To: joint design
Subject: kick-off, hollow-shaft harmonic joint actuator

Builders of collaborative arms and humanoid limbs want a joint that they can bolt between two links and plug in. Today they assemble motor, gear, bearing and drive themselves. We will sell them one self-contained hollow-shaft harmonic actuator, 1,500 a year.

**Performance**
- It lifts 6 kg at 0.5 m, link included, in any attitude: 30 N m rated, 66 N m for a few seconds.
- Top speed is 41 rpm on 48 V. Rotation is endless.
- The supply is 24 to 48 V DC, 300 W per joint.
- It knows its output angle at switch-on, without a homing move.
- It need not hold its load with the power off.

**Fit**
- The body is at most 80 mm across and 80 mm long, without plugs, and weighs at most 1.3 kg.
- A 13 mm cable bundle passes through the middle.
- The fixed link has an 80 mm register and M3 stations every 30° on a 74 mm circle. It uses nine. The other three, 120° apart, are relieved for our screw heads.
- The moving link has a 60 mm register and M3 stations every 18° on a 54 mm circle. It uses sixteen, and every fifth is free.
- Power and CAN run from joint to joint. The looms end in XT30 and three-way 3 mm pitch Micro-Fit plugs.
- The arm's cabinet absorbs braking energy at 53 V, and its emergency stop cuts the supply.

**Surroundings**
- It works indoors, in rooms up to 40 °C. Grease may reach neither the electrics nor the customer's work.

**Cost and means**
- Aim for 450 dollars a unit, parts and labour.
- We are a precision machining shop. We cannot cut fine gears or wind motors, and the tooling budget is 5,000 dollars.

**Design reasoning**

**What the joint has to turn**

Six kilograms at 0.5 m is 6 × 9.81 × 0.5 = 29.4 N m, so the payload and the 30 N m rating are one load case. With the axis upright, the same moment tilts the output instead. The 66 N m peak lasts seconds, so it sizes the screws and the current, not the heat.

We cannot cut fine gears or wind motors, so both are bought. I choose a size 17 hat-type strain wave set, whose bolt circles match the links, and a frameless motor of 60 × 13 mm, 0.096 N m/A and 5 A rated.

The ratio follows from torque and voltage. At about 70 % efficiency, a ratio of 51 asks the motor for 30 / 51 / 0.7 = 0.84 N m against its 0.48. At 161 it must turn 6,600 rpm, where 0.096 × 691 rad/s gives about 66 V, more than the supply. At 101 it turns 4,141 rpm and needs about 42 V. Rated torque then takes 30 / 101 = 0.30 N m before losses, so 62 % efficiency is enough. Peak torque takes about 9.6 A: 9.6 × 0.096 × 101 × 0.71 = 66 N m.

The flexspline stands still and the circular spline, with 202 teeth against 200, is the output: 202 / 2 = 101, in the motor's direction.

**Fitting it all inside 80 by 80**

A motor beside the gear would leave the centre free, but 60 mm next to 80 mm is far outside the envelope. Everything therefore sits on one axis: output, gear, motor, encoders, drive.

Length is the tight budget. The motor shaft's front bearing and its seal could stand between gear and motor. That adds the 13.4 mm of their boss to a 70.4 mm body, 83.8 mm in all. Instead the boss reaches into the hollow flexspline, with 0.6 mm of air round it.

One crossed roller bearing carries the output, because it takes tilt in both directions in a single row. With 22 of its 44 rollers leaning each way on a 63 mm circle, the worst roller sees about 4 × 29.4 / (0.063 × 22) / sin 45° = 120 N.

**A shaft inside a shaft**

The cables must not touch a shaft at 4,141 rpm. A still tube could guard them, but a tube on the output also brings the output angle to the back. I make it one piece with the flange: 15 mm bore, 16.98 mm outside, in 7075 aluminium. Toward the rear it runs in a 6703 inside the motor shaft. If the pilots are 0.02 mm off centre, that bearing bends the tube with at most 3 × 71,000 × 1,595 × 0.02 / 49³ = 58 N, and about 40 N once the flange gives.

The motor shaft is prehardened 42CrMo4, ground in one holding. Steel grows with its bearings; aluminium would tighten a 25 mm seat by 0.017 mm over 60 K. The gear pushes the shaft with up to 78 N either way, more than a light spring can hold. So the front 6805 is clamped on both rings, by a ring nut outside and through the seal sleeve inside. The rear 6705 floats, and a wave washer of 19 N takes up its play. The cam is driven by two pins and held by four M2 screws, from the flexspline's open end.

Grease stays in front of a springless shaft seal. Its lip runs at π × 0.028 × 4,141 / 60 = 6.1 m/s on a 100Cr6 sleeve, hardened and ground without lead. The sealed 6703 closes the gap round the tube, a lip seal closes the output bearing, and four O-rings close the still joints.

**Two angles, one board**

A motor encoder alone cannot tell which of 101 turns it is in, so the output needs its own. Two encoder modules would add boards and connectors. With the cost aim in mind I nest both magnet rings in one plane, 56 and 34 mm across, and read them with two chips on the drive board across 0.4 mm. A soft steel shield and steel hubs stand between them and the motor.

The ring-shaped board is 74 mm across, on four pillars. Its six MOSFETs press through a silicone pad on a solid seat in the rear cap. Phase leads and thermistor leads go through a window in the rear plate to a pegged plug with four 3 A pins for each phase, 12 A against 9.6. Two dowels, not quite opposite, guide the board onto that plug and let the cap go on one way only. Two XT30 and two Micro-Fit sockets open through the cap, so the chain needs no splitter. From 55 V the controller returns no more braking energy.

**Metal from the bar**

Casting dies for housing and cap would use up the tooling budget, and every seat would still need machining. At 1,500 a year I turn and mill them from bar. Housing, cap and rear plate are 6061. The housing holds about 44 cm³, 120 g; in steel it would add some 230 g and take the joint past 1.3 kg. Its stator bore, bearing seat, nut thread and spigots are cut in one chucking, because they set the 0.3 mm of air round the rotor and centre the gear.

The stator is centred on a 2 mm land, keyed, and bonded over 9 mm. The epoxy cures at 100 °C, so that the aluminium shrinks onto the steel as it cools. Nut and screw sleeves are turned from 7075, and the encoder hubs from free-cutting steel. The shield is laser cut, and the pad is blanked on a cheap steel-rule die.

**Putting it together, and getting back in**

Dowels, front bearing, nut and stator go into the housing from behind, then the rotor, with a tube backing the bearing's inner ring, then the rear plate. Sleeve, seal, greased reducer and wave generator follow from the front. I tighten the ring's and flange's screws while the motor turns slowly, so that the mesh centres itself. Encoder hubs, board and cap close the back.

For service, the cap and the flange's screws come off, two set screws are slackened, and flange and tube draw out at the front. A puller takes the motor's encoder hub off its shaft.

**Against the brief**

- Rated 30 N m and 6 kg at 0.5 m: to be tested. The motor suffices if gear and seals together reach 62 %. Heat in a 40 °C room is open too; the winding alone loses about 1.5 × 5² × 0.33 = 12 W.
- Peak 66 N m: to be tested, and only with the links' screws fitted. At 3.5 kN of clamp and a friction of 0.15, my three ring screws grip 3 × 525 × 0.037 = 58 N m. The four low-head flange screws, at 2 kN, grip only 4 × 300 × 0.027 = 32. All twelve on the ring hold about 233, and the moving link's sixteen screws add to the four. The 9.6 A suffice only at 71 % efficiency.
- 41 rpm: to be tested. The motor needs about 42 of the 48 V at light load, which leaves little for speed under load. On 24 V it reaches about half.
- 300 W: met at rated torque, where 30 N m at 41 rpm is 129 W at the output, about 210 W at the motor shaft at 62 %, and about 230 W from the supply. Peak torque and top speed together would exceed it, so the controller must give up speed to hold the supply at 300 W, a control that the model does not show yet.
- Braking energy: to be tested. The cabinet's absorber must stay connected to the joints when the stop cuts the supply.
- Endless rotation: met by the joint itself, which has no stops. A cable through the bore twists as the output turns, so it limits the turns unless the arm has a slip ring.
- Angle at switch-on: met by the output's absolute encoder; accuracy is to be tested.
- Size: met, 80 mm across and 70.4 mm long. The CAN plugs stand 7 mm further out, where fingers reach them.
- Mass: met. My own specification says 1,010 g, but the pieces add up to about 1,140 g, so I miss that figure, which must be corrected, and stay under 1.3 kg.
- Cable bundle: met, 15 mm bore for 13 mm.
- Link faces: met, on both registers and bolt circles.
- Chained supply and CAN: met, within limits. An XT30 carries 15 A, which is two joints at full power on 48 V and one on 24 V. More would overheat its contacts, so the cabinet must fuse each feed at 15 A and give longer chains further feeds. A damaged loom can short the CAN lines to the supply, which braking lifts to 55 V, and the model's NUP2105L, a 24 V clamp, would burn. Before release it must give way to one that does not conduct below 60 V, with a transceiver behind it that bears 70 V; neither is in the model yet. The first instant of such a short can peak higher, so the pair has to be tested on one.
- Grease: to be tested.
- Cost: not costed. The bought gear and motor, the single board and the bar stock serve it, but parts and labour still have to be priced against the 450 dollars.
- Tooling: not costed; no casting or moulding tool is needed, but the pad's die and any fixtures need quotes against the 5,000 dollars.

With no brake, the arm sinks when the stop cuts the supply. The brief accepts that, but the customer must plan for it. A falling arm can hurt someone, and here the design still misses a need: before release the drive board must get a switch that closes without power and shorts the motor's phases. Rated load then drives 3 A through the winding and sinks at about 1.5 × 3² × 0.33 / 59 = 0.08 m/s, somewhat faster when the copper is hot. The switch has still to be chosen. At full speed the winding's resistance alone would let 0.096 × 434 / (1.5 × 0.33) = 84 A through it; the inductance lowers that, and has to be measured first. The switch's room beside the sockets has still to be checked, the bridge must be kept from driving into closed contacts, and the jolt at full speed has to be tested. The model does not have the switch.

design.py (build123d, millimetres) builds the pieces and their assembly, and ends with product, the parts list, where each made piece names the folder of its shop programs. Its other words: bodies: what moves as one, the first standing still; joins: how the copies of a body hold; joints: a tree, each at 0 in the pose drawn; flexible: thin and springy; couples: gears, screws, belts and cables; cables: drawn only; order: each copy with the way it comes from, and how far; show: about six seconds of the product at work; part_of: the larger machine; carries: the load of its use; yearly: how many are made in a year; spec: the ratings, loads, sizes and flows of such a product; drives: what moves each axis; tools: tool points with their payload; unit: two parts of one bought reducer or screw. Part 1 of 2:

FILE: design.py
"""Hollow-shaft harmonic joint actuator: short body, ratio 101, two encoders, CAN, no brake."""
import math

from build123d import *


# ---- Fits and edges. Plays are on the diameter and come off the shaft.
SLIP = 0.04
PILOT = 0.01  # the five pilots between the motor's bearings and the gear's teeth
BOND = 0.04
PRESS = 0.04
JOURNAL_FIT, FREE_JOURNAL, LIGHT_SEAT, FREE_SEAT = 0.01, -0.02, -0.01, 0.01  # bearing seats: k5, f6, M7 and H7
EDGE = 0.3
FINE_EDGE = 0.2
LEAD_IN = 0.5
AIR = 0.5  # between faces that turn against each other

# ---- Outside, from the output down
LENGTH, BODY_D, OUTPUT_D, BORE = 70.4, 80, 60, 15
FLANGE_H, SPLINE_H, RACE_PROUD, RING_H, BRIM_H = 3, 6.5, 1, 16, 3
FRONT_FLANGE_H, WAIST_H, REAR_FLANGE_H, CAP_H = 8, 9, 5, 15
WAIST_D, WAIST_BLEND = 68, 3
BORE_CHAMFER, RING_EDGE = 1, 0.5
HOUSING_H = FRONT_FLANGE_H + WAIST_H + REAR_FLANGE_H
Z_FLANGE = LENGTH - FLANGE_H
Z_SPLINE = Z_FLANGE - SPLINE_H
Z_RING_TOP = Z_SPLINE - RACE_PROUD
Z_RING = Z_RING_TOP - RING_H
Z_FRONT = Z_RING - BRIM_H
Z_REAR = Z_FRONT - HOUSING_H
Z_CAP = Z_REAR - CAP_H

# ---- Screws: thread, length, head diameter, head height, key
M3, M3_PITCH, M25, M25_PITCH, M25_CLEAR = 3, 0.5, 2.5, 0.45, 2.9
M2, M2_PITCH, M2_CLEAR = 2, 0.4, 2.2
RING_SCREW = (M3, 25, 5.5, 3, 2.5)
FLANGE_SCREW = (M3, 12, 5, 1.5, 2)
PLATE_SCREW = (M25, 6, 4.5, 2.5, 2)
CAP_SCREW = (M25, 16, 4.5, 2.5, 2)
BOARD_SCREW = (M25, 5, 4.7, 1.4, 1.5)
CAM_SCREW = (M2, 8, 3.8, 2, 1.5)
SET_SCREW_D, SET_SCREW_PITCH, SET_SCREW_L, SET_SCREW_KEY = 1.6, 0.35, 2, 0.7

# ---- Mounting faces: the bolt circles of a size 17 hat-type strain wave unit. The host's M3 screws clamp both splines for full torque.
RING_PCD, RING_HOLES, RING_HOLE_D = 74, 12, 3.5
RING_ANGLES = [k * 360 / RING_HOLES for k in range(RING_HOLES)]
RING_SCREW_ANGLES = (210, 330, 90)
OUTPUT_PCD, OUTPUT_STATIONS, OUTPUT_HOLE_D = 54, 20, 3.2
STATION_ANGLES = [k * 360 / OUTPUT_STATIONS for k in range(OUTPUT_STATIONS)]
NOTCH_ANGLES = STATION_ANGLES[4::5]
SPLINE_NOTCH_ANGLES = NOTCH_ANGLES[::2]
OUTPUT_ANGLES = [a for a in STATION_ANGLES if a not in NOTCH_ANGLES]
NOTCH_W, NOTCH_MOUTH_R, FLANGE_NOTCH_H, SPLINE_NOTCH_H, SLEEVE_D = 6, 1, 2, 3.5, 4.5
SPLINE_NOTCH_BACK, SPLINE_NOTCH_R, OUTPUT_THREAD_H = 24.6, 2, 6

# ---- Ball bearings: bore, outside, width, outside of the inner ring
FRONT_BEARING = (25, 37, 7, 28.8)  # 6805, clamped on both rings: it takes the gear's thrust, 78 N either way at peak torque
REAR_BEARING = (25, 32, 4, 27.4)  # 6705, free to slide in the rear plate
TUBE_BEARING = (17, 23, 4, 19.2)  # 6703, sealed: it steadies the tube's end and closes the gap round the tube
RING_GAP = 0.4
JOURNAL_D, FRONT_SEAT_D, FRONT_BEARING_H = FRONT_BEARING[:3]
REAR_SEAT_D, REAR_BEARING_H = REAR_BEARING[1:3]
TUBE_D, TUBE_SEAT_D, TUBE_BEARING_H = TUBE_BEARING[:3]

# ---- Crossed roller bearing and its lip seal
ROLLER_PCD, ROLLER_D, ROLLER_L, ROLLERS, ROLLER_PLAY = 63, 4, 3.7, 44, 0.03
RACE_GAP, RACE_BORE, INNER_RACE_H, CAGE_T = 1, 47, 15, 0.6
LIP_SEAL = (OUTPUT_D, 68, 3.5)  # shaft, outside, width
LIP_SEAL_D, LIP_SEAL_H = LIP_SEAL[1:]
LIP_SEAL_WALL, LIP_GRIP = 1, 0.2
Z_ROLLERS = Z_RING + 6.5

# ---- Strain wave gear, size 17, bought as a matched set with its ground wave generator
FLEX_TEETH, SPLINE_TEETH, TOOTH_H, TOOTH_FACE = 200, 202, 0.35, 6.5
RATIO = SPLINE_TEETH // (SPLINE_TEETH - FLEX_TEETH)
STRAIN = 0.21  # the cam lifts the flexspline by one module
CAM_D, WAVE_D, WAVE_H, WAVE_RING_T, WAVE_BALL_D, WAVE_BALLS = 30, 41.6, 6, 1.1, 4, 23
FLEX_BORE = WAVE_D + 2 * STRAIN + SLIP  # the open end is round, on the circle that the cam's lobes sweep
FLEX_WALL, BRIM_BORE, BRIM_PILOT_H, DIAPHRAGM_UP = 0.3, 60, 1.3, 2
FLEX_ROOT_D = FLEX_BORE + 2 * FLEX_WALL + 0.1
SPLINE_TIP_D = FLEX_ROOT_D + 2 * TOOTH_H + 0.1  # the two rows of teeth stand tip to tip
SPLINE_PILOT_H, SPLINE_RECESS_D, SPLINE_RECESS_H = 2, 44.5, 1.2
Z_WAVE, Z_FLEX_TOP = 59.5, 65.8
Z_WAVE_TOP = Z_WAVE + WAVE_H

# ---- Static O-rings
CORD, GROOVE_W, GROOVE_H = 1, 1.4, 0.75
BRIM_ORING, SPLINE_ORING = 66, RACE_BORE
FLANGE_ORING, FLANGE_CORD, FLANGE_GROOVE_W, FLANGE_GROOVE_H = 45.5, 0.8, 1.1, 0.6

# ---- Housing's front wall, bearing boss, ring nut and shaft seal
PILOT_H, FRONT_WALL, BOSS_D, NECK_D, LEDGE_D, LEDGE_H = 1.2, 2.7, 40.4, 38.4, 33, 1
NUT_D, NUT_PITCH, NUT_THREAD_H, NUT_RELIEF_D, NUT_RELIEF_W = 38, 0.75, 2.8, 38.2, 1.3
NUT_END_D, NUT_COLLAR_H, NUT_SLOTS, NUT_SLOT_W, NUT_SLOT_H = 36.6, 1.6, 4, 3.2, 1.2
SHAFT_SEAL = (28, 35, 4)  # springless grease seal for 10 m/s; its land runs at 6.1 m/s at most
SEAL_LAND_D, SEAL_BORE, SEAL_H = SHAFT_SEAL
Z_WALL = Z_FRONT + PILOT_H - FRONT_WALL
Z_NUT = Z_WALL - NUT_COLLAR_H
Z_NUT_RELIEF = Z_WALL + NUT_THREAD_H
Z_FRONT_BEARING = Z_NUT_RELIEF + NUT_RELIEF_W
Z_LEDGE = Z_FRONT_BEARING + FRONT_BEARING_H
Z_SEAL = Z_LEDGE + LEDGE_H
Z_NECK = Z_SEAL + SEAL_H

# ---- Frameless motor, 24 slots and 20 poles, bought as a stator with its finished rotor
STATOR_D, STACK_H, BOND_H, END_TURN, SLOTS = 60, 13, 9, 2.5, 24
BACK_IRON, TOOTH_W, SHOE_T, SLOT_MOUTH = 2.2, 2.8, 0.8, 1.2
COIL_IN, COIL_OUT, COIL_W_IN, COIL_W_OUT, LINK_RING_H = 21.5, 27.3, 5.4, 6.8, 0.8
SLOT_LINER = 0.2  # aramid paper between tooth and coil, drawn as a gap
STATOR_SHOULDER_D, STATOR_ENTRY_D = 58, 60.5
# A short land centres the stator and a pin keys it. The epoxy behind the land is cured at 100 C, so that the housing shrinks onto it.
STATOR_LAND_H, GLUE_LINE = 2, 0.1
STATOR_BOND_D = STATOR_D - BOND + 2 * GLUE_LINE
KEY_D, KEY_L, KEY_R, KEY_ANGLE, KEYWAY_H = 2.5, 8, 30.1, 180, 9.2  # the key lies deep enough to clear the shield, which overlaps its end
ROTOR_D, AIR_GAP, MAGNETS, MAGNET_T, MAGNET_W, YOKE_BORE = 40, 0.4, 20, 2, 5, 28
YOKE_D = ROTOR_D - 2 * MAGNET_T
RIB_H, ROTOR_SLEEVE_T = 0.5, 0.1
THERMISTOR, THERMISTOR_AT = (2.4, 2, 1), (23, -8)
Z_STACK_TOP = Z_WALL - AIR - END_TURN
Z_STACK = Z_STACK_TOP - STACK_H
Z_STATOR_LAND = Z_STACK_TOP - STATOR_LAND_H
Z_LINK_RING = Z_STACK - END_TURN - LINK_RING_H

# ---- Housing's rear face, rear plate, wave washer and shield
SPIGOT_D, SPIGOT_H, PLATE_D, PLATE_H = 76, 1.5, 72, 2
REAR_PCD, REAR_THREAD_H, REAR_DRILL_H = 65, 4.8, 5.6
PLATE_ANGLES, PILLAR_ANGLES, CAP_ANGLES = ([first + k * 90 for k in range(4)] for first in (33, 45, 57))
REAR_ANGLES = sorted(PLATE_ANGLES + PILLAR_ANGLES + CAP_ANGLES)
# Two dowels, not quite opposite, let plate, board and cap go on one way only. They guide the board before its socket meets the motor plug.
DOWEL_D, DOWEL_L, DOWEL_ANGLES = 2, 16, (70, 255)
DOWEL_PCD = STATOR_ENTRY_D + 3 * DOWEL_D  # each stands 1.5 diameters from the stator's bore
DOWEL_HOLE_H, DOWEL_DRILL, DOWEL_DRILL_H, DOWEL_PLAY, DOWEL_CLEAR = 4.2, 1.8, 4.8, 0.02, 2.1
PLATE_HUB_D, PLATE_BORE, PLATE_RELIEF_D, PLATE_RELIEF_H = 36, 28.4, 58, 0.3
# The washer's 19 N only take the play out of the motor's two bearings.
WASHER_D, WASHER_BORE, WASHER_T, WASHER_ROOM, WASHER_PRELOAD, WAVES = 31.7, 28.5, 0.3, 0.8, 0.5, 4
SHIELD_D, SHIELD_BORE, SHIELD_T = 59, 36.6, 0.46
Z_PLATE = Z_REAR - PLATE_H
Z_REAR_BEARING = Z_PLATE + PLATE_H
Z_REAR_SHOULDER = Z_REAR_BEARING + REAR_BEARING_H
Z_WASHER = Z_REAR_BEARING - WASHER_ROOM

# ---- Drive board on its pillars
PILLAR_H, PILLAR_AF, PILLAR_STUD, PILLAR_THREAD_H = 5, 4.5, 6, 4
BOARD_D, BOARD_BORE, BOARD_T, BOARD_HOLE_D, BOARD_PASS_D = 74, 21, 1.6, 2.7, 3.2
FET_W, FET_H, FET_X, FET_PITCH = 3.3, 1, 25.5, 4.5
FET_AT = [(FET_X, (k - 2.5) * FET_PITCH) for k in range(6)]
SENSOR_W, SENSOR_H = 5, 0.9
# Each sensor reads a master track (pole pairs, pole width) and a nonius track further in: the motor's, then the output's.
TRACKS, TRACK_GAP = [(64, 1.28), (32, 1.5)], 3.6
SENSOR_AT = [(round(TRACK_GAP / 2 - pairs * pole / math.pi, 1), 0) for pairs, pole in TRACKS]
Z_BOARD_TOP = Z_PLATE - PILLAR_H
Z_BOARD = Z_BOARD_TOP - BOARD_T

# ---- Sockets: length, width, height, ways in a row, pitch, pin, hole in the board
POWER_SOCKET = (10.2, 5.2, 10, 2, 5, 1.6, 1.8)  # Amass XT30UPB
BUS_SOCKET = (9.65, 4.4, 9.9, 3, 3, 0.64, 1.02)  # Molex Micro-Fit 3.0; its plug stands 7 out of the cap
MOTOR_SOCKET = (17.8, 5.1, 3.5, 7, 2.54, 0.64, 1)  # 2.54 mm socket strip: four pins for each phase, two for the thermistor
MOTOR_ROWS = 2
POWER_AT = [(0, 22), (0, -22)]
BUS_AT = [(-18, 7.5), (-18, -7.5)]
MOTOR_AT = (31.3, -MOTOR_SOCKET[4] / 2)
SOCKET_WALL, SOCKET_KEY, SOCKET_DEPTH, SOCKET_MOUTH_D = 0.6, 1.2, 5.5, 1.6
BUS_CELL, BUS_CATCH, BUS_FOOT, BUS_PEG_D, BUS_PEG_HOLE_D = 2.6, 1.4, (12.65, 1.4, 2), 1.2, 1.27
BUS_PEG_AT = [(-6, 1.96), (6, 1.96)]
SOCKET_TAIL = BOARD_T + 0.8  # cropped after soldering, to clear the encoder rings
PLUG_L, PLUG_W = MOTOR_SOCKET[:2]
PLUG_H, PLUG_PIN_L, PLUG_PLAY = 3.2, 2.8, 0.6
PEG_D, PEG_L, PEG_HOLE_D, PEG_HOLE_H, PEG_AT = 2, 3, 2.05, 3.5, [(1, -7), (1, 7)]
PEG_HOLES = [(MOTOR_AT[0] + x, MOTOR_AT[1] + y) for x, y in PEG_AT]
WINDOW_W, WINDOW_R = 13, 2
WINDOW_AT = (MOTOR_AT[0] + (PLUG_W + PLUG_PLAY - WINDOW_W) / 2, MOTOR_AT[1])
Z_PLUG = Z_REAR - PLUG_H

# ---- Encoder rings, nested in one plane, and their hubs. Each ring's face reaches 1.5 or more past both its tracks
MOTOR_RING_D, MOTOR_RING_BORE, OUTPUT_RING_D, OUTPUT_RING_BORE, ENCODER_RING_H, ENCODER_GAP = 56, 41, 34, 20, 1, 0.4
HUB_WEB, HUB_GAP, HUB_SLEEVE_D, HUB_RECESS_D, HUB_STEP_D, HUB_PILOT_H, ABUTMENT_D = 0.8, 0.4, 27.2, 39, 41, 0.7, 19
PULLER_PCD, PULLER_ANGLES, PULLER_HOLE_D = 33, (0, 120, 240), 3.2
# The output's hub reaches through the board. With the cap off and its two set screws slack, the flange and tube draw out at the front.
# They carry no load, and take only 0.04 N m, which the thin tube bears; the groove keeps their marks below the bearing's seat.
Z_OUTPUT_HUB, Z_SET_SCREW, SET_SCREW_ANGLES, TUBE_GROOVE_D, TUBE_GROOVE_W = 5.8, 7.8, (0, 120), 16.8, 2.5
Z_ENCODER = Z_BOARD_TOP + SENSOR_H + ENCODER_GAP
Z_ENCODER_BACK = Z_ENCODER + ENCODER_RING_H
Z_MOTOR_HUB_TOP = Z_PLATE + PLATE_RELIEF_H - AIR

# ---- Motor shaft, wave generator's hub and output tube
SHAFT_BORE, SHAFT_HOLLOW_D, SHAFT_NOSE_H, COLLAR_D, COLLAR_H, SHOULDER_D = 17.5, 21.5, 8, 31, 2, 28
# The cam goes in from the flexspline's open end. Two pins drive it; four screws clamp it, the seal sleeve and the 6805 to the shaft's shoulder.
CAM_HUB_D, CAM_RECESS_D, CAM_RECESS_H, CLAMP_GAP = 32, 25.5, 2.2, 0.2
CAM_PCD, CAM_SCREW_ANGLES, CAM_THREAD_H, CAM_DRILL_H = 21.3, (45, 135, 225, 315), 4.8, 5.6
CAM_PIN_D, CAM_PIN_L, CAM_PIN_ANGLES, CAM_PIN_HOLE_H, CAM_PIN_DRILL, CAM_PIN_PLAY = 2, 6, (0, 180), 3.5, 1.8, 0.02
Z_SHAFT = Z_ENCODER_BACK + HUB_WEB + HUB_GAP
Z_SHAFT_TOP = Z_WAVE - CLAMP_GAP
Z_CAM = Z_NECK + AIR
Z_CAM_RECESS = Z_WAVE_TOP - CAM_RECESS_H
# The tube's only bearing lies 49 from the flange, where the tube follows the pilots' 0.02 of offset with about 40 N.
FLANGE_PILOT_H, Z_TUBE_END = 1, 0.3
TUBE_SEAT = TUBE_D + FREE_JOURNAL

# ---- Rear cap's connector boss, pocket and heat seat
CAP_BOSS_D, CAP_FLOOR, POCKET_D, POCKET_R, SEAT_X = 58, 1.5, 55, 5, 22
COUNTERBORE_D, COUNTERBORE_H, CAP_BORE = 5, 3, 17.5
PORT_L, POWER_PORT_W, BUS_PORT_W, PORT_R, LATCH_SIDE, CAP_KEY_D, CAP_KEY_H = 12, 7.6, 10, 2, 1.6, 2.4, 2
PAD_L, PAD_W, PAD_T, PAD_R, PAD_SQUEEZE = 28, 6, 2, 1, 0.5
BED_W, BED_H, BED_R, BED_MARGIN = 10, 0.7, 2, 0.5
Z_PAD = Z_BOARD - FET_H - PAD_T + PAD_SQUEEZE
Z_SEAT = Z_PAD + BED_H


def turned(datum, outside, inside):
    """A turned piece's two contours, as rows (diameter, height, chamfer) from the bottom up, measured from its datum face."""
    return [[(row[0], row[1] - datum, row[2] if len(row) > 2 else 0) for row in rows] for rows in (outside, inside)]


def plain_ring(bore, outside, height, bore_edge=0, outer_edge=0):
    return turned(0, [(outside, 0, outer_edge), (outside, height, outer_edge)], [(bore, 0, bore_edge), (bore, height, bore_edge)])


HOUSING = turned(
    Z_REAR,
    [(SPIGOT_D - SLIP, Z_REAR - SPIGOT_H, EDGE), (SPIGOT_D - SLIP, Z_REAR),
     (BODY_D, Z_REAR, EDGE), (BODY_D, Z_FRONT, EDGE),
     (BRIM_BORE - PILOT, Z_FRONT), (BRIM_BORE - PILOT, Z_FRONT + PILOT_H, EDGE),
     (BOSS_D, Z_FRONT + PILOT_H), (BOSS_D, Z_SEAL + AIR, LEAD_IN),
     (NECK_D, Z_SEAL + AIR), (NECK_D, Z_NECK, EDGE)],
    [(PLATE_D, Z_REAR - SPIGOT_H, EDGE), (PLATE_D, Z_REAR),
     (STATOR_ENTRY_D, Z_REAR, EDGE), (STATOR_ENTRY_D, Z_STATOR_LAND - BOND_H - LEAD_IN),
     (STATOR_BOND_D, Z_STATOR_LAND - BOND_H), (STATOR_BOND_D, Z_STATOR_LAND - EDGE),
     (STATOR_D, Z_STATOR_LAND), (STATOR_D, Z_STACK_TOP),
     (STATOR_SHOULDER_D, Z_STACK_TOP), (STATOR_SHOULDER_D, Z_WALL),
     (NUT_D, Z_WALL, FINE_EDGE), (NUT_D, Z_NUT_RELIEF), (NUT_RELIEF_D, Z_NUT_RELIEF), (NUT_RELIEF_D, Z_FRONT_BEARING),
     (FRONT_SEAT_D + LIGHT_SEAT, Z_FRONT_BEARING, EDGE), (FRONT_SEAT_D + LIGHT_SEAT, Z_LEDGE),
     (LEDGE_D, Z_LEDGE), (LEDGE_D, Z_SEAL),
     (SEAL_BORE, Z_SEAL), (SEAL_BORE, Z_NECK, LEAD_IN)])

REAR_CAP = turned(
    0,
    [(CAP_BOSS_D, 0, LEAD_IN), (CAP_BOSS_D, Z_CAP), (BODY_D, Z_CAP, EDGE), (BODY_D, Z_REAR, EDGE)],
    [(CAP_BORE, 0, EDGE), (CAP_BORE, Z_SEAT), (SPIGOT_D, Z_SEAT), (SPIGOT_D, Z_REAR, EDGE)])

OUTPUT_FLANGE = turned(
    Z_FLANGE,
    [(TUBE_SEAT, Z_TUBE_END, EDGE), (TUBE_SEAT, Z_SET_SCREW - TUBE_GROOVE_W / 2),
     (TUBE_GROOVE_D, Z_SET_SCREW - TUBE_GROOVE_W / 2), (TUBE_GROOVE_D, Z_SET_SCREW + TUBE_GROOVE_W / 2),
     (TUBE_SEAT, Z_SET_SCREW + TUBE_GROOVE_W / 2), (TUBE_SEAT, Z_FLANGE - FLANGE_PILOT_H, LEAD_IN),
     (SPLINE_RECESS_D - PILOT, Z_FLANGE - FLANGE_PILOT_H, EDGE), (SPLINE_RECESS_D - PILOT, Z_FLANGE),
     (OUTPUT_D, Z_FLANGE, EDGE), (OUTPUT_D, LENGTH)],
    [(BORE, Z_TUBE_END, EDGE), (BORE, LENGTH, BORE_CHAMFER)])

MOTOR_SHAFT = turned(
    Z_SHAFT,
    [(JOURNAL_D - BOND, Z_SHAFT, EDGE), (JOURNAL_D - BOND, Z_REAR_BEARING - EDGE),
     (JOURNAL_D + JOURNAL_FIT, Z_REAR_BEARING), (JOURNAL_D + JOURNAL_FIT, Z_REAR_SHOULDER),
     (YOKE_BORE + PRESS, Z_REAR_SHOULDER, LEAD_IN), (YOKE_BORE + PRESS, Z_STACK_TOP),
     (COLLAR_D, Z_STACK_TOP, FINE_EDGE), (COLLAR_D, Z_STACK_TOP + COLLAR_H, FINE_EDGE),
     (SHOULDER_D, Z_STACK_TOP + COLLAR_H), (SHOULDER_D, Z_FRONT_BEARING, FINE_EDGE),
     (JOURNAL_D + JOURNAL_FIT, Z_FRONT_BEARING), (JOURNAL_D + JOURNAL_FIT, Z_LEDGE - EDGE),
     (JOURNAL_D - PILOT, Z_LEDGE), (JOURNAL_D - PILOT, Z_SHAFT_TOP, EDGE)],
    [(TUBE_SEAT_D + LIGHT_SEAT, Z_SHAFT, EDGE), (TUBE_SEAT_D + LIGHT_SEAT, Z_SHAFT + TUBE_BEARING_H),
     (SHAFT_HOLLOW_D, Z_SHAFT + TUBE_BEARING_H), (SHAFT_HOLLOW_D, Z_SHAFT_TOP - SHAFT_NOSE_H),
     (SHAFT_BORE, Z_SHAFT_TOP - SHAFT_NOSE_H, LEAD_IN), (SHAFT_BORE, Z_SHAFT_TOP, EDGE)])

RING_NUT = turned(
    Z_NUT,
    [(NUT_END_D, Z_NUT), (NUT_END_D, Z_WALL), (NUT_D, Z_WALL), (NUT_D, Z_NUT_RELIEF + EDGE, LEAD_IN),
     (NUT_END_D, Z_NUT_RELIEF + EDGE), (NUT_END_D, Z_FRONT_BEARING)],
    [(LEDGE_D, Z_NUT), (LEDGE_D, Z_FRONT_BEARING, FINE_EDGE)])

SEAL_SLEEVE = turned(
    Z_LEDGE,
    [(SEAL_LAND_D, Z_LEDGE, FINE_EDGE), (SEAL_LAND_D, Z_CAM, LEAD_IN)],
    [(JOURNAL_D, Z_LEDGE, EDGE), (JOURNAL_D, Z_CAM, FINE_EDGE)])

REAR_PLATE = turned(
    Z_PLATE,
    [(PLATE_D - PILOT, Z_PLATE, FINE_EDGE), (PLATE_D - PILOT, Z_REAR, EDGE), (PLATE_HUB_D, Z_REAR), (PLATE_HUB_D, Z_REAR_SHOULDER, EDGE)],
    [(PLATE_RELIEF_D + 2 * PLATE_RELIEF_H, Z_PLATE), (PLATE_RELIEF_D, Z_PLATE + PLATE_RELIEF_H),
     (PLATE_BORE, Z_PLATE + PLATE_RELIEF_H, FINE_EDGE), (PLATE_BORE, Z_WASHER),
     (REAR_SEAT_D + FREE_SEAT, Z_WASHER), (REAR_SEAT_D + FREE_SEAT, Z_REAR_SHOULDER, EDGE)])

MOTOR_HUB = turned(
    Z_ENCODER_BACK,
    [(MOTOR_RING_BORE - BOND, Z_ENCODER_BACK - HUB_PILOT_H, FINE_EDGE), (MOTOR_RING_BORE - BOND, Z_ENCODER_BACK),
     (MOTOR_RING_D, Z_ENCODER_BACK, FINE_EDGE), (MOTOR_RING_D, Z_ENCODER_BACK + HUB_WEB, FINE_EDGE),
     (HUB_STEP_D, Z_ENCODER_BACK + HUB_WEB), (HUB_STEP_D, Z_MOTOR_HUB_TOP, FINE_EDGE),
     (HUB_SLEEVE_D, Z_MOTOR_HUB_TOP), (HUB_SLEEVE_D, Z_REAR_BEARING)],
    [(HUB_RECESS_D, Z_ENCODER_BACK - HUB_PILOT_H), (HUB_RECESS_D, Z_SHAFT), (JOURNAL_D, Z_SHAFT), (JOURNAL_D, Z_REAR_BEARING, EDGE)])

OUTPUT_HUB = turned(
    Z_ENCODER_BACK,
    [(OUTPUT_RING_BORE - BOND, Z_OUTPUT_HUB, EDGE), (OUTPUT_RING_BORE - BOND, Z_ENCODER_BACK),
     (OUTPUT_RING_D, Z_ENCODER_BACK), (OUTPUT_RING_D, Z_ENCODER_BACK + HUB_WEB),
     (ABUTMENT_D, Z_ENCODER_BACK + HUB_WEB), (ABUTMENT_D, Z_SHAFT)],
    [(TUBE_D, Z_OUTPUT_HUB, FINE_EDGE), (TUBE_D, Z_SHAFT, EDGE)])

SCREW_SLEEVE = plain_ring(OUTPUT_HOLE_D, SLEEVE_D, SPLINE_NOTCH_H)


# ---- Sketches and places that several pieces share

def polar(radius, angle):
    return radius * math.cos(math.radians(angle)), radius * math.sin(math.radians(angle))


def bolt_circle(pcd, angles, z=0):
    return [(*polar(pcd / 2, angle), z) for angle in angles]


def corners(contours):
    """The corners (radius, height) of a turned piece's half section: up the outside, down the inside, chamfers cut."""
    outside, inside = contours
    rows = [(Vector(d / 2, z), edge) for d, z, edge in outside + inside[::-1]]
    points = []
    for k, (point, edge) in enumerate(rows):
        neighbours = rows[k - 1][0], rows[(k + 1) % len(rows)][0]
        points += [point + (other - point).normalized() * edge for other in neighbours] if edge else [point]
    return [(point.X, point.Y) for point in points]


def half_section(contours):
    with BuildSketch(Plane.XZ) as section:
        Polygon(*corners(contours), align=None)
    return section.sketch


def annulus(bore, outside, z=0):
    with BuildSketch(Plane.XY.offset(z)) as ring:
        Circle(outside / 2)
        Circle(bore / 2, mode=Mode.SUBTRACT)
    return ring.sketch


def oval(mean_d):
    """The cam's curve, long along X."""
    with BuildSketch() as outline:
        Ellipse(mean_d / 2 + STRAIN, mean_d / 2 - STRAIN)
    return outline.sketch


def toothed(inner_d, teeth):
    """A disc whose rim rises and falls by one tooth's height, once for each tooth."""
    flanks = ((0.1, 0), (0.35, TOOTH_H), (0.65, TOOTH_H), (0.9, 0))
    with BuildSketch() as disc:
        Polygon(*[polar(inner_d / 2 + rise, (k + share) * 360 / teeth) for k in range(teeth) for share, rise in flanks], align=None)
    return disc.sketch


def flange_face():
    """The outline of the output's face: four screw notches, open to the rim, with their mouths rounded."""
    with BuildSketch() as face:
        Circle(OUTPUT_D / 2)
        with PolarLocations(OUTPUT_PCD / 2 + NOTCH_W / 2, len(NOTCH_ANGLES), NOTCH_ANGLES[0]):
            SlotCenterToCenter(NOTCH_W, NOTCH_W, mode=Mode.SUBTRACT)
        ends = [vertex for edge in face.edges().filter_by(GeomType.LINE) for vertex in edge.vertices()]
        fillet([v for v in ends if math.isclose(math.hypot(v.X, v.Y), OUTPUT_D / 2, abs_tol=0.01)], NOTCH_MOUTH_R)
    return face.sketch


def raceway(z):
    """The square channel that the crossed rollers run in."""
    with BuildSketch(Plane.XZ) as channel:
        with Locations((ROLLER_PCD / 2, z)):
            Rectangle(ROLLER_D + ROLLER_PLAY, ROLLER_D + ROLLER_PLAY, rotation=45)
    return channel.sketch


def keyway(z=0):
    """Half of it lies in the housing, half in the stator."""
    with BuildSketch(Plane.XY.offset(z)) as way, Locations(polar(KEY_R, KEY_ANGLE)):
        Circle((KEY_D + BOND) / 2)
    return way.sketch


def lead_window():
    """The way for the motor's leads and their plug through shield and rear plate."""
    with BuildSketch() as window:
        with Locations(WINDOW_AT):
            RectangleRounded(WINDOW_W, PLUG_L + PLUG_PLAY, WINDOW_R)
    return window.sketch


def cap_pocket():
    """The room for the board's tall parts; the segment that stays is the MOSFETs' heat seat."""
    with BuildSketch() as pocket:
        Circle(POCKET_D / 2)
        with Locations((SEAT_X, 0)):
            Rectangle(POCKET_D, POCKET_D, align=(Align.MIN, Align.CENTER), mode=Mode.SUBTRACT)
        fillet(pocket.vertices(), POCKET_R)
    return pocket.sketch


def pad_bed():
    """The thermal pad's recess in the heat seat, open toward the pocket."""
    with BuildSketch() as bed:
        with Locations((FET_X + (PAD_W - BED_W) / 2 + BED_MARGIN, 0)):
            RectangleRounded(BED_W, PAD_L + 2 * BED_MARGIN, BED_R)
    return bed.sketch


def cap_ports():
    with BuildSketch() as ports:
        with Locations(*POWER_AT):
            RectangleRounded(PORT_L, POWER_PORT_W, PORT_R)
        with Locations(*[(x + LATCH_SIDE, y) for x, y in BUS_AT]):
            RectangleRounded(BUS_PORT_W, PORT_L, PORT_R)
    return ports.sketch


# ---- Made pieces

def make_housing():
    with BuildPart() as housing:
        revolve(half_section(HOUSING))
        with BuildSketch(Plane.XZ) as waist:
            with Locations((WAIST_D / 2, REAR_FLANGE_H)):
                RectangleRounded(BODY_D - WAIST_D, WAIST_H, WAIST_BLEND, align=Align.MIN)
        revolve(waist.sketch, mode=Mode.SUBTRACT)
        rims = housing.edges().filter_by(GeomType.CIRCLE).filter_by(lambda edge: math.isclose(edge.radius, BODY_D / 2))
        chamfer(rims.sort_by(Axis.Z)[1:3], EDGE)
        extrude(annulus(BRIM_ORING, BRIM_ORING + 2 * GROOVE_W, HOUSING_H), -GROOVE_H, mode=Mode.SUBTRACT)
        with Locations(*bolt_circle(RING_PCD, RING_ANGLES, HOUSING_H)):  # M3 for the ring's and the host's screws
            Hole(M3 / 2, FRONT_FLANGE_H + WAIST_BLEND)
        with Locations(*bolt_circle(REAR_PCD, REAR_ANGLES)):
            Hole(M25 / 2, REAR_THREAD_H)
            Hole((M25 - M25_PITCH) / 2, REAR_DRILL_H)
        with Locations(*bolt_circle(DOWEL_PCD, DOWEL_ANGLES)):
            Hole((DOWEL_D + DOWEL_PLAY) / 2, DOWEL_HOLE_H)
            Hole(DOWEL_DRILL / 2, DOWEL_DRILL_H)
        with Locations(*PEG_HOLES):
            Hole(PEG_HOLE_D / 2, PEG_HOLE_H)
        extrude(keyway(), KEYWAY_H, mode=Mode.SUBTRACT)
    return housing.part


def make_rear_cap():
    with BuildPart() as cap:
        revolve(half_section(REAR_CAP))
        with BuildSketch(Plane.XY.offset(CAP_FLOOR)):
            add(cap_pocket())
        extrude(amount=Z_SEAT, mode=Mode.SUBTRACT)
        with BuildSketch(Plane.XY.offset(Z_PAD)):
            add(pad_bed())
        extrude(amount=BED_H, mode=Mode.SUBTRACT)
        extrude(cap_ports(), CAP_FLOOR, mode=Mode.SUBTRACT)
        with Locations(*[Location(at, (180, 0, 0)) for at in bolt_circle(REAR_PCD, CAP_ANGLES, Z_CAP)]):
            CounterBoreHole(M25_CLEAR / 2, COUNTERBORE_D / 2, COUNTERBORE_H)
        with Locations(*bolt_circle(DOWEL_PCD, DOWEL_ANGLES, Z_SEAT)):
            Hole(CAP_KEY_D / 2, CAP_KEY_H)
    return cap.part


def make_output_flange():
    with BuildPart() as flange:
        revolve(half_section(OUTPUT_FLANGE))
        with BuildSketch(Plane.XY.offset(FLANGE_H)):
            Circle(BODY_D / 2)
            add(flange_face(), mode=Mode.SUBTRACT)
        extrude(amount=-FLANGE_NOTCH_H, mode=Mode.SUBTRACT)
        chamfer(flange.faces().sort_by(Axis.Z)[-1].outer_wire().edges(), EDGE)
        with Locations(*bolt_circle(OUTPUT_PCD, OUTPUT_ANGLES, FLANGE_H)):
            CounterSinkHole(OUTPUT_HOLE_D / 2, OUTPUT_HOLE_D / 2 + EDGE, counter_sink_angle=90)
        with Locations(*bolt_circle(OUTPUT_PCD, NOTCH_ANGLES)):
            Hole(OUTPUT_HOLE_D / 2)
    return flange.part


def make_motor_shaft():
    length = Z_SHAFT_TOP - Z_SHAFT
    with BuildPart() as shaft:
        revolve(half_section(MOTOR_SHAFT))
        with Locations(*bolt_circle(CAM_PCD, CAM_SCREW_ANGLES, length)):
            Hole(M2 / 2, CAM_THREAD_H)
            Hole((M2 - M2_PITCH) / 2, CAM_DRILL_H)
        with Locations(*bolt_circle(CAM_PCD, CAM_PIN_ANGLES, length)):
            Hole((CAM_PIN_D + CAM_PIN_PLAY) / 2, CAM_PIN_HOLE_H)
            Hole(CAM_PIN_DRILL / 2, CAM_DRILL_H)
    return shaft.part


def make_ring_nut():
    """It clamps the front bearing's outer ring to the housing's ledge; a pronged socket drives it by its slots."""
    with BuildPart() as nut:
        revolve(half_section(RING_NUT))
        with BuildSketch(), PolarLocations(NUT_D / 2, NUT_SLOTS):
            Rectangle(NUT_D / 2, NUT_SLOT_W)
        extrude(amount=NUT_SLOT_H, mode=Mode.SUBTRACT)
    return nut.part


def make_seal_sleeve():
    """The hard, plunge-ground land of the shaft seal, and the spacer between front bearing and cam."""
    with BuildPart() as sleeve:
        revolve(half_section(SEAL_SLEEVE))
    return sleeve.part


def make_rear_plate():
    with BuildPart() as plate:
        revolve(half_section(REAR_PLATE))
        extrude(lead_window(), PLATE_H, mode=Mode.SUBTRACT)
        with Locations(*bolt_circle(REAR_PCD, REAR_ANGLES)):
            Hole(M25_CLEAR / 2)
        with Locations(*bolt_circle(DOWEL_PCD, DOWEL_ANGLES)):
            Hole(DOWEL_CLEAR / 2)
    return plate.part


def make_shield():
    with BuildPart() as shield:
        extrude(annulus(SHIELD_BORE, SHIELD_D), SHIELD_T)
        extrude(lead_window(), SHIELD_T, mode=Mode.SUBTRACT)
    return shield.part


def make_motor_hub():
    """Steel, so that it grows with the shaft that it is bonded to; its thin rim keeps the rotor's inertia low.

    It comes out with rotor and rear plate; a puller takes it off by its three holes when the rear bearing is changed.
    """
    with BuildPart() as hub:
        revolve(half_section(MOTOR_HUB))
        with Locations(*bolt_circle(PULLER_PCD, PULLER_ANGLES)):
            Hole(PULLER_HOLE_D / 2)
    return hub.part


def make_output_hub():
    with BuildPart() as hub:
        revolve(half_section(OUTPUT_HUB))
        with Locations(*[Plane((*polar(OUTPUT_RING_BORE / 2, angle), Z_SET_SCREW - Z_ENCODER_BACK), z_dir=polar(1, angle)) for angle in SET_SCREW_ANGLES]):
            Hole(SET_SCREW_D / 2, SET_SCREW_L)
    return hub.part


def make_screw_sleeve():
    """It stands in a notch of the circular spline, so that the flange screw clamps through solid metal."""
    with BuildPart() as sleeve:
        revolve(half_section(SCREW_SLEEVE))
    return sleeve.part


def make_thermal_pad():
    with BuildPart() as pad:
        with BuildSketch():
            RectangleRounded(PAD_W, PAD_L, PAD_R)
        extrude(amount=PAD_T)
    return pad.part


def make_drive_board():
    with BuildPart() as board:
        extrude(annulus(BOARD_BORE, BOARD_D), BOARD_T)
        with Locations(*bolt_circle(REAR_PCD, PILLAR_ANGLES)):
            Hole(BOARD_HOLE_D / 2)
        with Locations(*bolt_circle(REAR_PCD, CAP_ANGLES)):
            Hole(BOARD_PASS_D / 2)
        with Locations(*bolt_circle(DOWEL_PCD, DOWEL_ANGLES)):
            Hole(DOWEL_CLEAR / 2)
        with Locations(*[Location(at, 90) for at in BUS_AT]), Locations(*BUS_PEG_AT):
            Hole(BUS_PEG_HOLE_D / 2)
        for socket, rows, places, angle in ((POWER_SOCKET, 1, POWER_AT, 0), (BUS_SOCKET, 1, BUS_AT, 90), (MOTOR_SOCKET, MOTOR_ROWS, [MOTOR_AT], 90)):
            ways, pitch, _, hole = socket[3:]
            with Locations(*[Location(at, angle) for at in places]), GridLocations(pitch, pitch, ways, rows):
                Hole(hole / 2)
    return board.part


# ---- Bought: strain wave gear set and output bearing

def make_flexspline():
    barrel_d, mouth_d, pilot_d = WAVE_D + 2 * FLEX_WALL, FLEX_BORE + 2 * FLEX_WALL, ROLLER_PCD + RACE_GAP - PILOT
    z_diaphragm, z_pilot, z_teeth = Z_FRONT + DIAPHRAGM_UP, Z_RING + BRIM_PILOT_H, Z_FLEX_TOP - TOOTH_FACE
    outside = [(BODY_D, Z_FRONT, EDGE), (BODY_D, Z_RING, EDGE), (pilot_d, Z_RING), (pilot_d, z_pilot, EDGE), (BRIM_BORE, z_pilot),
               (BRIM_BORE, z_diaphragm + FLEX_WALL), (barrel_d, z_diaphragm + FLEX_WALL, LEAD_IN), (mouth_d, z_teeth), (mouth_d, Z_FLEX_TOP)]
    inside = [(BRIM_BORE, Z_FRONT, EDGE), (BRIM_BORE, z_diaphragm), (WAVE_D, z_diaphragm, LEAD_IN), (FLEX_BORE, z_teeth), (FLEX_BORE, Z_FLEX_TOP)]
    with BuildPart() as flexspline:
        revolve(half_section(turned(Z_FRONT, outside, inside)))
        with Locations(*bolt_circle(RING_PCD, RING_ANGLES)):
            Hole(RING_HOLE_D / 2)
        with BuildSketch(Plane.XY.offset(Z_FLEX_TOP - Z_FRONT)):
            add(toothed(FLEX_ROOT_D, FLEX_TEETH))
            Circle(FLEX_BORE / 2, mode=Mode.SUBTRACT)
        extrude(amount=-TOOTH_FACE)
    return flexspline.part


def make_circular_spline():
    z_pilot, z_recess = -SPLINE_PILOT_H, SPLINE_H - SPLINE_RECESS_H
    outside = [(RACE_BORE - PILOT, z_pilot, EDGE), (RACE_BORE - PILOT, 0), (OUTPUT_D, 0, EDGE), (OUTPUT_D, SPLINE_H, EDGE)]
    inside = [(FLEX_BORE, z_pilot), (FLEX_BORE, z_recess), (SPLINE_RECESS_D, z_recess), (SPLINE_RECESS_D, SPLINE_H)]
    with BuildPart() as spline:
        revolve(half_section(turned(0, outside, inside)))
        extrude(annulus(FLANGE_ORING, FLANGE_ORING + 2 * FLANGE_GROOVE_W, SPLINE_H), -FLANGE_GROOVE_H, mode=Mode.SUBTRACT)
        with BuildSketch(Plane.XY.offset(SPLINE_H)), PolarLocations(SPLINE_NOTCH_BACK + NOTCH_W, len(SPLINE_NOTCH_ANGLES), SPLINE_NOTCH_ANGLES[0]):
            RectangleRounded(2 * NOTCH_W, NOTCH_W, SPLINE_NOTCH_R)
        extrude(amount=-SPLINE_NOTCH_H, mode=Mode.SUBTRACT)
        with Locations(*bolt_circle(OUTPUT_PCD, STATION_ANGLES)):
            Hole(OUTPUT_HOLE_D / 2)
        extrude(toothed(SPLINE_TIP_D, SPLINE_TEETH), SPLINE_H, both=True, mode=Mode.SUBTRACT)
    return spline.part


def make_cam():
    z_oval = Z_WAVE - Z_CAM
    with BuildPart() as cam:
        revolve(half_section(plain_ring(JOURNAL_D, CAM_HUB_D, z_oval, FINE_EDGE, FINE_EDGE)))
        with BuildSketch(Plane.XY.offset(z_oval)):
            add(oval(CAM_D))
        extrude(amount=WAVE_H)
        with Locations((0, 0, z_oval + WAVE_H)):
            CounterBoreHole(SHAFT_BORE / 2, CAM_RECESS_D / 2, CAM_RECESS_H)
        with Locations(*bolt_circle(CAM_PCD, CAM_SCREW_ANGLES)):
            Hole(M2_CLEAR / 2)
        with Locations(*bolt_circle(CAM_PCD, CAM_PIN_ANGLES)):
            Hole((CAM_PIN_D + CAM_PIN_PLAY) / 2)
    return cam.part


def make_flexible_bearing():
    path_d = (CAM_D + WAVE_D) / 2
    angles = [k * 360 / WAVE_BALLS for k in range(WAVE_BALLS)]
    with BuildPart() as bearing:
        with BuildSketch():
            add(oval(WAVE_D))
            add(oval(WAVE_D - 2 * WAVE_RING_T), mode=Mode.SUBTRACT)
            add(oval(CAM_D + 2 * WAVE_RING_T))
            add(oval(CAM_D), mode=Mode.SUBTRACT)
        extrude(amount=WAVE_H)
        with Locations(*[(*polar(path_d / 2 + STRAIN * math.cos(math.radians(2 * a)), a), WAVE_H / 2) for a in angles]):
            Sphere(WAVE_BALL_D / 2)
    return bearing.part


def make_outer_race():
    bore, z_seal = ROLLER_PCD + RACE_GAP, RING_H - LIP_SEAL_H
    outside = [(BODY_D, 0, EDGE), (BODY_D, RING_H, RING_EDGE)]
    inside = [(bore, 0, EDGE), (bore, z_seal), (LIP_SEAL_D, z_seal), (LIP_SEAL_D, RING_H, FINE_EDGE)]
    with BuildPart() as race:
        revolve(half_section(turned(0, outside, inside)))
        revolve(raceway(Z_ROLLERS - Z_RING), mode=Mode.SUBTRACT)
        extrude(annulus(BRIM_ORING, BRIM_ORING + 2 * GROOVE_W), GROOVE_H, mode=Mode.SUBTRACT)
        with Locations(*bolt_circle(RING_PCD, RING_ANGLES)):
            Hole(RING_HOLE_D / 2)
    return race.part


def make_inner_race():
    land_d, groove_d = ROLLER_PCD - RACE_GAP, SPLINE_ORING + 2 * GROOVE_W
    z_land = -RACE_PROUD - LIP_SEAL_H - AIR
    outside = [(land_d, -INNER_RACE_H, EDGE), (land_d, z_land), (OUTPUT_D, z_land), (OUTPUT_D, 0, RING_EDGE)]
    inside = [(RACE_BORE, -INNER_RACE_H, LEAD_IN), (RACE_BORE, -GROOVE_H), (groove_d, -GROOVE_H), (groove_d, 0)]
    with BuildPart() as race:
        revolve(half_section(turned(0, outside, inside)))
        revolve(raceway(Z_ROLLERS - Z_SPLINE), mode=Mode.SUBTRACT)
        with Locations(*bolt_circle(OUTPUT_PCD, STATION_ANGLES)):
            Hole(M3 / 2, OUTPUT_THREAD_H)
    return race.part


def make_roller_set():
    with BuildPart() as rollers:
        extrude(annulus(ROLLER_PCD - CAGE_T, ROLLER_PCD + CAGE_T), CAGE_T, both=True)
        for first, lean in ((0, 45), (360 / ROLLERS, -45)):
            with PolarLocations(ROLLER_PCD / 2, ROLLERS // 2, first):
                Cylinder(ROLLER_D / 2, ROLLER_L, rotation=(0, lean, 0))
    return rollers.part


def make_lip_seal(shaft, case_d, width):
    """Its lip faces the grease, at z = 0."""
    case_bore, lip_d, z_web = case_d - 2 * LIP_SEAL_WALL, shaft - LIP_GRIP, width - LIP_SEAL_WALL
    outside = [(case_d, 0, EDGE), (case_d, width, FINE_EDGE)]
    inside = [(case_bore, 0), (case_bore, z_web), (shaft + 2 * LIP_SEAL_WALL, z_web), (lip_d + 2 * LIP_SEAL_WALL, AIR),
              (lip_d, AIR, EDGE), (lip_d, AIR + LIP_SEAL_WALL), (shaft + AIR, width)]
    with BuildPart() as seal:
        revolve(half_section(turned(0, outside, inside)))
    return seal.part


# ---- Bought: motor, encoders and electrics

def make_stator_core():
    bore_r, slot_r = ROTOR_D / 2 + AIR_GAP, STATOR_D / 2 - BACK_IRON
    with BuildPart() as core:
        revolve(half_section(plain_ring(2 * bore_r, STATOR_D - BOND, STACK_H, 0, FINE_EDGE)))
        with BuildSketch():
            add(annulus(2 * (bore_r + SHOE_T), 2 * slot_r))
            with PolarLocations((bore_r + slot_r) / 2, SLOTS):
                Rectangle(STATOR_D / 2 - bore_r, TOOTH_W, mode=Mode.SUBTRACT)
            with PolarLocations(bore_r, SLOTS, 180 / SLOTS):
                Rectangle(3 * SHOE_T, SLOT_MOUTH)
        extrude(amount=STACK_H, mode=Mode.SUBTRACT)
        extrude(keyway(), STACK_H, mode=Mode.SUBTRACT)
    return core.part


def make_winding():
    """One coil round each tooth, and the ring of links that joins them in star."""
    with BuildPart() as coil:
        for radius, width in ((COIL_IN, COIL_W_IN), (COIL_OUT, COIL_W_OUT)):
            with BuildSketch(Plane.YZ.offset(radius)):
                RectangleRounded(width, STACK_H + 2 * END_TURN, END_TURN - AIR)
        loft()
        Box(STATOR_D, TOOTH_W + 2 * SLOT_LINER, STACK_H, mode=Mode.SUBTRACT)
    with BuildPart() as winding:
        extrude(annulus(2 * (COIL_IN + EDGE), 2 * (COIL_OUT - EDGE), Z_LINK_RING - Z_STACK), LINK_RING_H + EDGE)
        with Locations((0, 0, STACK_H / 2)), PolarLocations(0, SLOTS):
            add(coil.part)
    return winding.part


def make_rotor_yoke():
    """Low ribs space the magnets."""
    with BuildPart() as yoke:
        revolve(half_section(plain_ring(YOKE_BORE, YOKE_D + 2 * RIB_H, STACK_H, LEAD_IN)))
        with BuildSketch():
            with PolarLocations(YOKE_D / 2, MAGNETS):
                Rectangle(MAGNET_T, MAGNET_W)
            Circle(YOKE_D / 2, mode=Mode.SUBTRACT)
        extrude(amount=STACK_H, mode=Mode.SUBTRACT)
    return yoke.part


def make_rotor_sleeve():
    with BuildPart() as sleeve:
        extrude(annulus(ROTOR_D, ROTOR_D + 2 * ROTOR_SLEEVE_T), STACK_H)
    return sleeve.part


def make_magnet():
    with BuildPart() as magnet:
        with BuildSketch():
            add(annulus(YOKE_D, ROTOR_D))
            Rectangle(ROTOR_D, MAGNET_W, align=(Align.MIN, Align.CENTER), mode=Mode.INTERSECT)
        extrude(amount=STACK_H)
    return magnet.part


def make_encoder_ring(bore, outside):
    with BuildPart() as ring:
        revolve(half_section(plain_ring(bore, outside, ENCODER_RING_H, FINE_EDGE)))
    return ring.part


def make_chip(length, width, height):
    with BuildPart() as chip:
        with BuildSketch():
            Rectangle(length, width)
        extrude(amount=height)
    return chip.part


def make_power_socket():
    """An XT30 header that hangs under the board; two cut corners key it."""
    length, width, height, ways, pitch, pin, _ = POWER_SOCKET
    with BuildPart() as socket:
        with BuildSketch() as shroud:
            Rectangle(length, width)
            chamfer(shroud.vertices().group_by(Axis.X)[0], SOCKET_KEY)
        extrude(amount=-height)
        with BuildSketch(Plane.XY.offset(-height)):
            add(shroud.sketch)
            offset(amount=-SOCKET_WALL)
        extrude(amount=SOCKET_DEPTH, mode=Mode.SUBTRACT)
        with BuildSketch(Plane.XY.offset(SOCKET_TAIL)), GridLocations(pitch, 0, ways, 1):
            Circle(pin / 2)
        extrude(amount=SOCKET_WALL - height - SOCKET_TAIL)
    return socket.part

def make_bus_socket():
    """A Micro-Fit header that hangs under the board on two pegs; its plug latches behind the catch, which keys it."""
    length, width, height, ways, pitch, pin, _ = BUS_SOCKET
    with BuildPart() as socket:
        with BuildSketch():
            Rectangle(length, width)
        extrude(amount=-height)
        with BuildSketch(), Locations((0, BUS_PEG_AT[0][1])):
            Rectangle(*BUS_FOOT[:2])
        extrude(amount=-BUS_FOOT[2])
        with BuildSketch(Plane.YZ):
            Polygon((-width / 2, -height), (-width / 2, 2 * BUS_CATCH - height), (-width / 2 - BUS_CATCH, 2 * BUS_CATCH - height), align=None)
        extrude(amount=BUS_CATCH / 2, both=True)
        with BuildSketch(Plane.XY.offset(-height)), GridLocations(pitch, 0, ways, 1):
            Rectangle(BUS_CELL, BUS_CELL)
        extrude(amount=SOCKET_DEPTH, mode=Mode.SUBTRACT)
        with BuildSketch(Plane.XY.offset(SOCKET_TAIL)), GridLocations(pitch, 0, ways, 1):
            Rectangle(pin, pin)
        extrude(amount=SOCKET_WALL - height - SOCKET_TAIL)
        with BuildSketch(), Locations(*BUS_PEG_AT):
            Circle(BUS_PEG_D / 2)
        extrude(amount=SOCKET_TAIL)
    return socket.part


def make_motor_socket():
    length, width, height, ways, pitch, pin, _ = MOTOR_SOCKET
    with BuildPart() as socket:
        with BuildSketch():
            Rectangle(width, length)
        extrude(amount=height)
        with BuildSketch(), GridLocations(pitch, pitch, MOTOR_ROWS, ways):
            Circle(pin / 2)
        extrude(amount=-SOCKET_TAIL)
        with Locations((0, 0, height)), GridLocations(pitch, pitch, MOTOR_ROWS, ways):
            CounterSinkHole(pin / 2, SOCKET_MOUTH_D / 2, PLUG_PIN_L + EDGE)
    return socket.part


def make_motor_plug():
    """It comes on the stator's leads, each phase joined to a square of four pins, and bears on the housing, where two pegs locate it."""
    ways, pitch, pin = MOTOR_SOCKET[3:6]
    with BuildPart() as plug:
        with BuildSketch() as body:
            Rectangle(PLUG_W, PLUG_L)
            fillet(body.vertices().group_by(Axis.X)[-1], WINDOW_R)
        extrude(amount=PLUG_H)
        with BuildSketch(), GridLocations(pitch, pitch, MOTOR_ROWS, ways):
            Circle(pin / 2)
        extrude(amount=-PLUG_PIN_L)
        chamfer(plug.edges().group_by(Axis.Z)[0], FINE_EDGE)
        with BuildSketch(Plane.XY.offset(PLUG_H)), Locations(*PEG_AT):
            Circle(PEG_D / 2)
        extrude(amount=PEG_L)
        chamfer(plug.edges().group_by(Axis.Z)[-1], EDGE)
    return plug.part


# ---- Bought: standard parts

def make_inner_ring(bore, _outside, width, split):
    with BuildPart() as ring:
        revolve(half_section(plain_ring(bore, split, width, FINE_EDGE)))
    return ring.part


def make_outer_ring(_bore, outside, width, split):
    with BuildPart() as ring:
        revolve(half_section(plain_ring(split + RING_GAP, outside, width, 0, FINE_EDGE)))
    return ring.part


def make_wave_washer():
    rise, steps = (WASHER_ROOM + WASHER_PRELOAD - WASHER_T) / 2, 12
    with BuildPart() as wave:
        for k in range(steps + 1):
            angle = k * 360 / WAVES / steps
            middle = (*polar((WASHER_D + WASHER_BORE) / 4, angle), rise * math.cos(math.radians(WAVES * angle)))
            with BuildSketch(Plane(middle, x_dir=polar(1, angle), z_dir=polar(1, angle + 90))):
                Rectangle((WASHER_D - WASHER_BORE) / 2, WASHER_T)
        loft()
    with BuildPart() as washer:
        with PolarLocations(0, WAVES):
            add(wave.part)
    return washer.part


def make_o_ring(bore, cord):
    with BuildPart() as ring:
        Torus((bore + cord) / 2, cord / 2)
    return ring.part


def make_screw(thread, length, head_d, head_h, key, button=False):
    with BuildPart() as screw:
        with BuildSketch():
            Circle(head_d / 2)
        extrude(amount=head_h)
        fillet(screw.edges().sort_by(Axis.Z)[-1], head_h - FINE_EDGE if button else EDGE)
        with BuildSketch():
            Circle(thread / 2)
        extrude(amount=-length)
        chamfer(screw.edges().sort_by(Axis.Z)[0], EDGE)
        with BuildSketch(Plane.XY.offset(head_h)):
            RegularPolygon(key / 2, 6, major_radius=False)
        extrude(amount=-0.6 * head_h, mode=Mode.SUBTRACT)
    return screw.part


def make_set_screw():
    with BuildPart() as screw:
        with BuildSketch():
            Circle(SET_SCREW_D / 2)
        extrude(amount=-SET_SCREW_L)
        chamfer(screw.edges().sort_by(Axis.Z)[0], FINE_EDGE)
        with BuildSketch():
            RegularPolygon(SET_SCREW_KEY / 2, 6, major_radius=False)
        extrude(amount=-0.4 * SET_SCREW_L, mode=Mode.SUBTRACT)
    return screw.part


def make_pillar():
    with BuildPart() as pillar:
        with BuildSketch():
            RegularPolygon(PILLAR_AF / 2, 6, major_radius=False)
        extrude(amount=PILLAR_H)
        with BuildSketch(Plane.XY.offset(PILLAR_H)):
            Circle(M25 / 2)
        extrude(amount=PILLAR_STUD)
        chamfer(pillar.edges().sort_by(Axis.Z)[-1], EDGE)
        Hole(M25 / 2, PILLAR_THREAD_H)
    return pillar.part


def make_dowel(diameter, length):
    with BuildPart() as dowel:
        with BuildSketch():
            Circle(diameter / 2)
        extrude(amount=length)
        chamfer(dowel.edges().filter_by(GeomType.CIRCLE), FINE_EDGE)
    return dowel.part


if __name__ == "__main__":
    HEAD_DOWN = (180, 0, 0)
    sleeve, magnet, pillar, set_screw = make_screw_sleeve(), make_magnet(), make_pillar(), make_set_screw()
    dowel, cam_pin = make_dowel(DOWEL_D, DOWEL_L), make_dowel(CAM_PIN_D, CAM_PIN_L)
    brim_o_ring = make_o_ring(BRIM_ORING, CORD)
    ring_screw, flange_screw, cam_screw = make_screw(*RING_SCREW), make_screw(*FLANGE_SCREW), make_screw(*CAM_SCREW)
    plate_screw, cap_screw, board_screw = make_screw(*PLATE_SCREW), make_screw(*CAP_SCREW), make_screw(*BOARD_SCREW, button=True)
    mosfet, sensor = make_chip(FET_W, FET_W, FET_H), make_chip(SENSOR_W, SENSOR_W, SENSOR_H)
    power_socket, bus_socket = make_power_socket(), make_bus_socket()
    assembly = Compound(children=[
        Location((0, 0, Z_REAR)) * make_housing(),  # Housing-1
        Location((0, 0, 0)) * make_rear_cap(),  # Rear cap-1
        Location((0, 0, Z_FLANGE)) * make_output_flange(),  # Output flange-1
        Location((0, 0, Z_FRONT)) * make_flexspline(),  # Flexspline-1
        Location((0, 0, Z_SPLINE)) * make_circular_spline(),  # Circular spline-1
        Location((0, 0, Z_WAVE)) * make_flexible_bearing(),  # Flexible bearing-1
        Location((0, 0, Z_CAM)) * make_cam(),  # Wave generator cam-1
        Location((0, 0, Z_RING)) * make_outer_race(),  # Outer race-1
        Location((0, 0, Z_SPLINE)) * make_inner_race(),  # Inner race-1
        Location((0, 0, Z_ROLLERS)) * make_roller_set(),  # Crossed rollers-1
        Location((0, 0, Z_RING_TOP - LIP_SEAL_H)) * make_lip_seal(*LIP_SEAL),  # Lip seal-1
        Location((0, 0, Z_STACK)) * make_stator_core(),  # Stator core-1
        Location((0, 0, Z_STACK)) * make_winding(),  # Stator winding-1
        Location((*polar(KEY_R, KEY_ANGLE), Z_REAR + KEYWAY_H - KEY_L)) * make_dowel(KEY_D, KEY_L),  # Stator key-1
        Location((*THERMISTOR_AT, Z_LINK_RING), HEAD_DOWN) * make_chip(*THERMISTOR),  # Thermistor-1
        Location((0, 0, Z_SHAFT)) * make_motor_shaft(),  # Motor shaft-1
        Location((0, 0, Z_STACK)) * make_rotor_yoke(),  # Rotor yoke-1
        *[Location((0, 0, Z_STACK), k * 360 / MAGNETS) * magnet for k in range(MAGNETS)],  # Rotor magnet
        Location((0, 0, Z_STACK)) * make_rotor_sleeve(),  # Rotor sleeve-1
        Location((0, 0, Z_FRONT_BEARING)) * make_inner_ring(*FRONT_BEARING),  # Front bearing inner-1
        Location((0, 0, Z_FRONT_BEARING)) * make_outer_ring(*FRONT_BEARING),  # Front bearing outer-1
        Location((0, 0, Z_NUT)) * make_ring_nut(),  # Ring nut-1
        Location((0, 0, Z_REAR_BEARING)) * make_inner_ring(*REAR_BEARING),  # Rear bearing inner-1
        Location((0, 0, Z_REAR_BEARING)) * make_outer_ring(*REAR_BEARING),  # Rear bearing outer-1
        Location((0, 0, Z_SHAFT)) * make_inner_ring(*TUBE_BEARING),  # Tube bearing inner-1
        Location((0, 0, Z_SHAFT)) * make_outer_ring(*TUBE_BEARING),  # Tube bearing outer-1
        Location((0, 0, Z_WASHER + WASHER_ROOM / 2)) * make_wave_washer(),  # Wave washer-1
        Location((0, 0, Z_LEDGE)) * make_seal_sleeve(),  # Seal sleeve-1
        Location((0, 0, Z_NECK), HEAD_DOWN) * make_lip_seal(*SHAFT_SEAL),  # Shaft seal-1
        *[Location((0, 0, z)) * brim_o_ring for z in (Z_FRONT - GROOVE_H / 2, Z_RING + GROOVE_H / 2)],  # Brim O-ring
        Location((0, 0, Z_SPLINE - GROOVE_H / 2)) * make_o_ring(SPLINE_ORING, CORD),  # Spline O-ring-1
        Location((0, 0, Z_FLANGE - FLANGE_GROOVE_H / 2)) * make_o_ring(FLANGE_ORING, FLANGE_CORD),  # Flange O-ring-1
        *[Location(at) * sleeve for at in bolt_circle(OUTPUT_PCD, SPLINE_NOTCH_ANGLES, Z_FLANGE - SPLINE_NOTCH_H)],  # Screw sleeve
        Location((0, 0, Z_PLATE)) * make_rear_plate(),  # Rear plate-1
        Location((0, 0, Z_REAR)) * make_shield(),  # Magnetic shield-1
        *[Location(at) * dowel for at in bolt_circle(DOWEL_PCD, DOWEL_ANGLES, Z_REAR + DOWEL_HOLE_H - DOWEL_L)],  # Dowel
        *[Location(at) * cam_pin for at in bolt_circle(CAM_PCD, CAM_PIN_ANGLES, Z_SHAFT_TOP - CAM_PIN_HOLE_H)],  # Cam pin
        Location((0, 0, Z_ENCODER_BACK)) * make_motor_hub(),  # Motor encoder hub-1
        Location((0, 0, Z_ENCODER)) * make_encoder_ring(MOTOR_RING_BORE, MOTOR_RING_D),  # Motor encoder ring-1
        Location((0, 0, Z_ENCODER_BACK)) * make_output_hub(),  # Output encoder hub-1
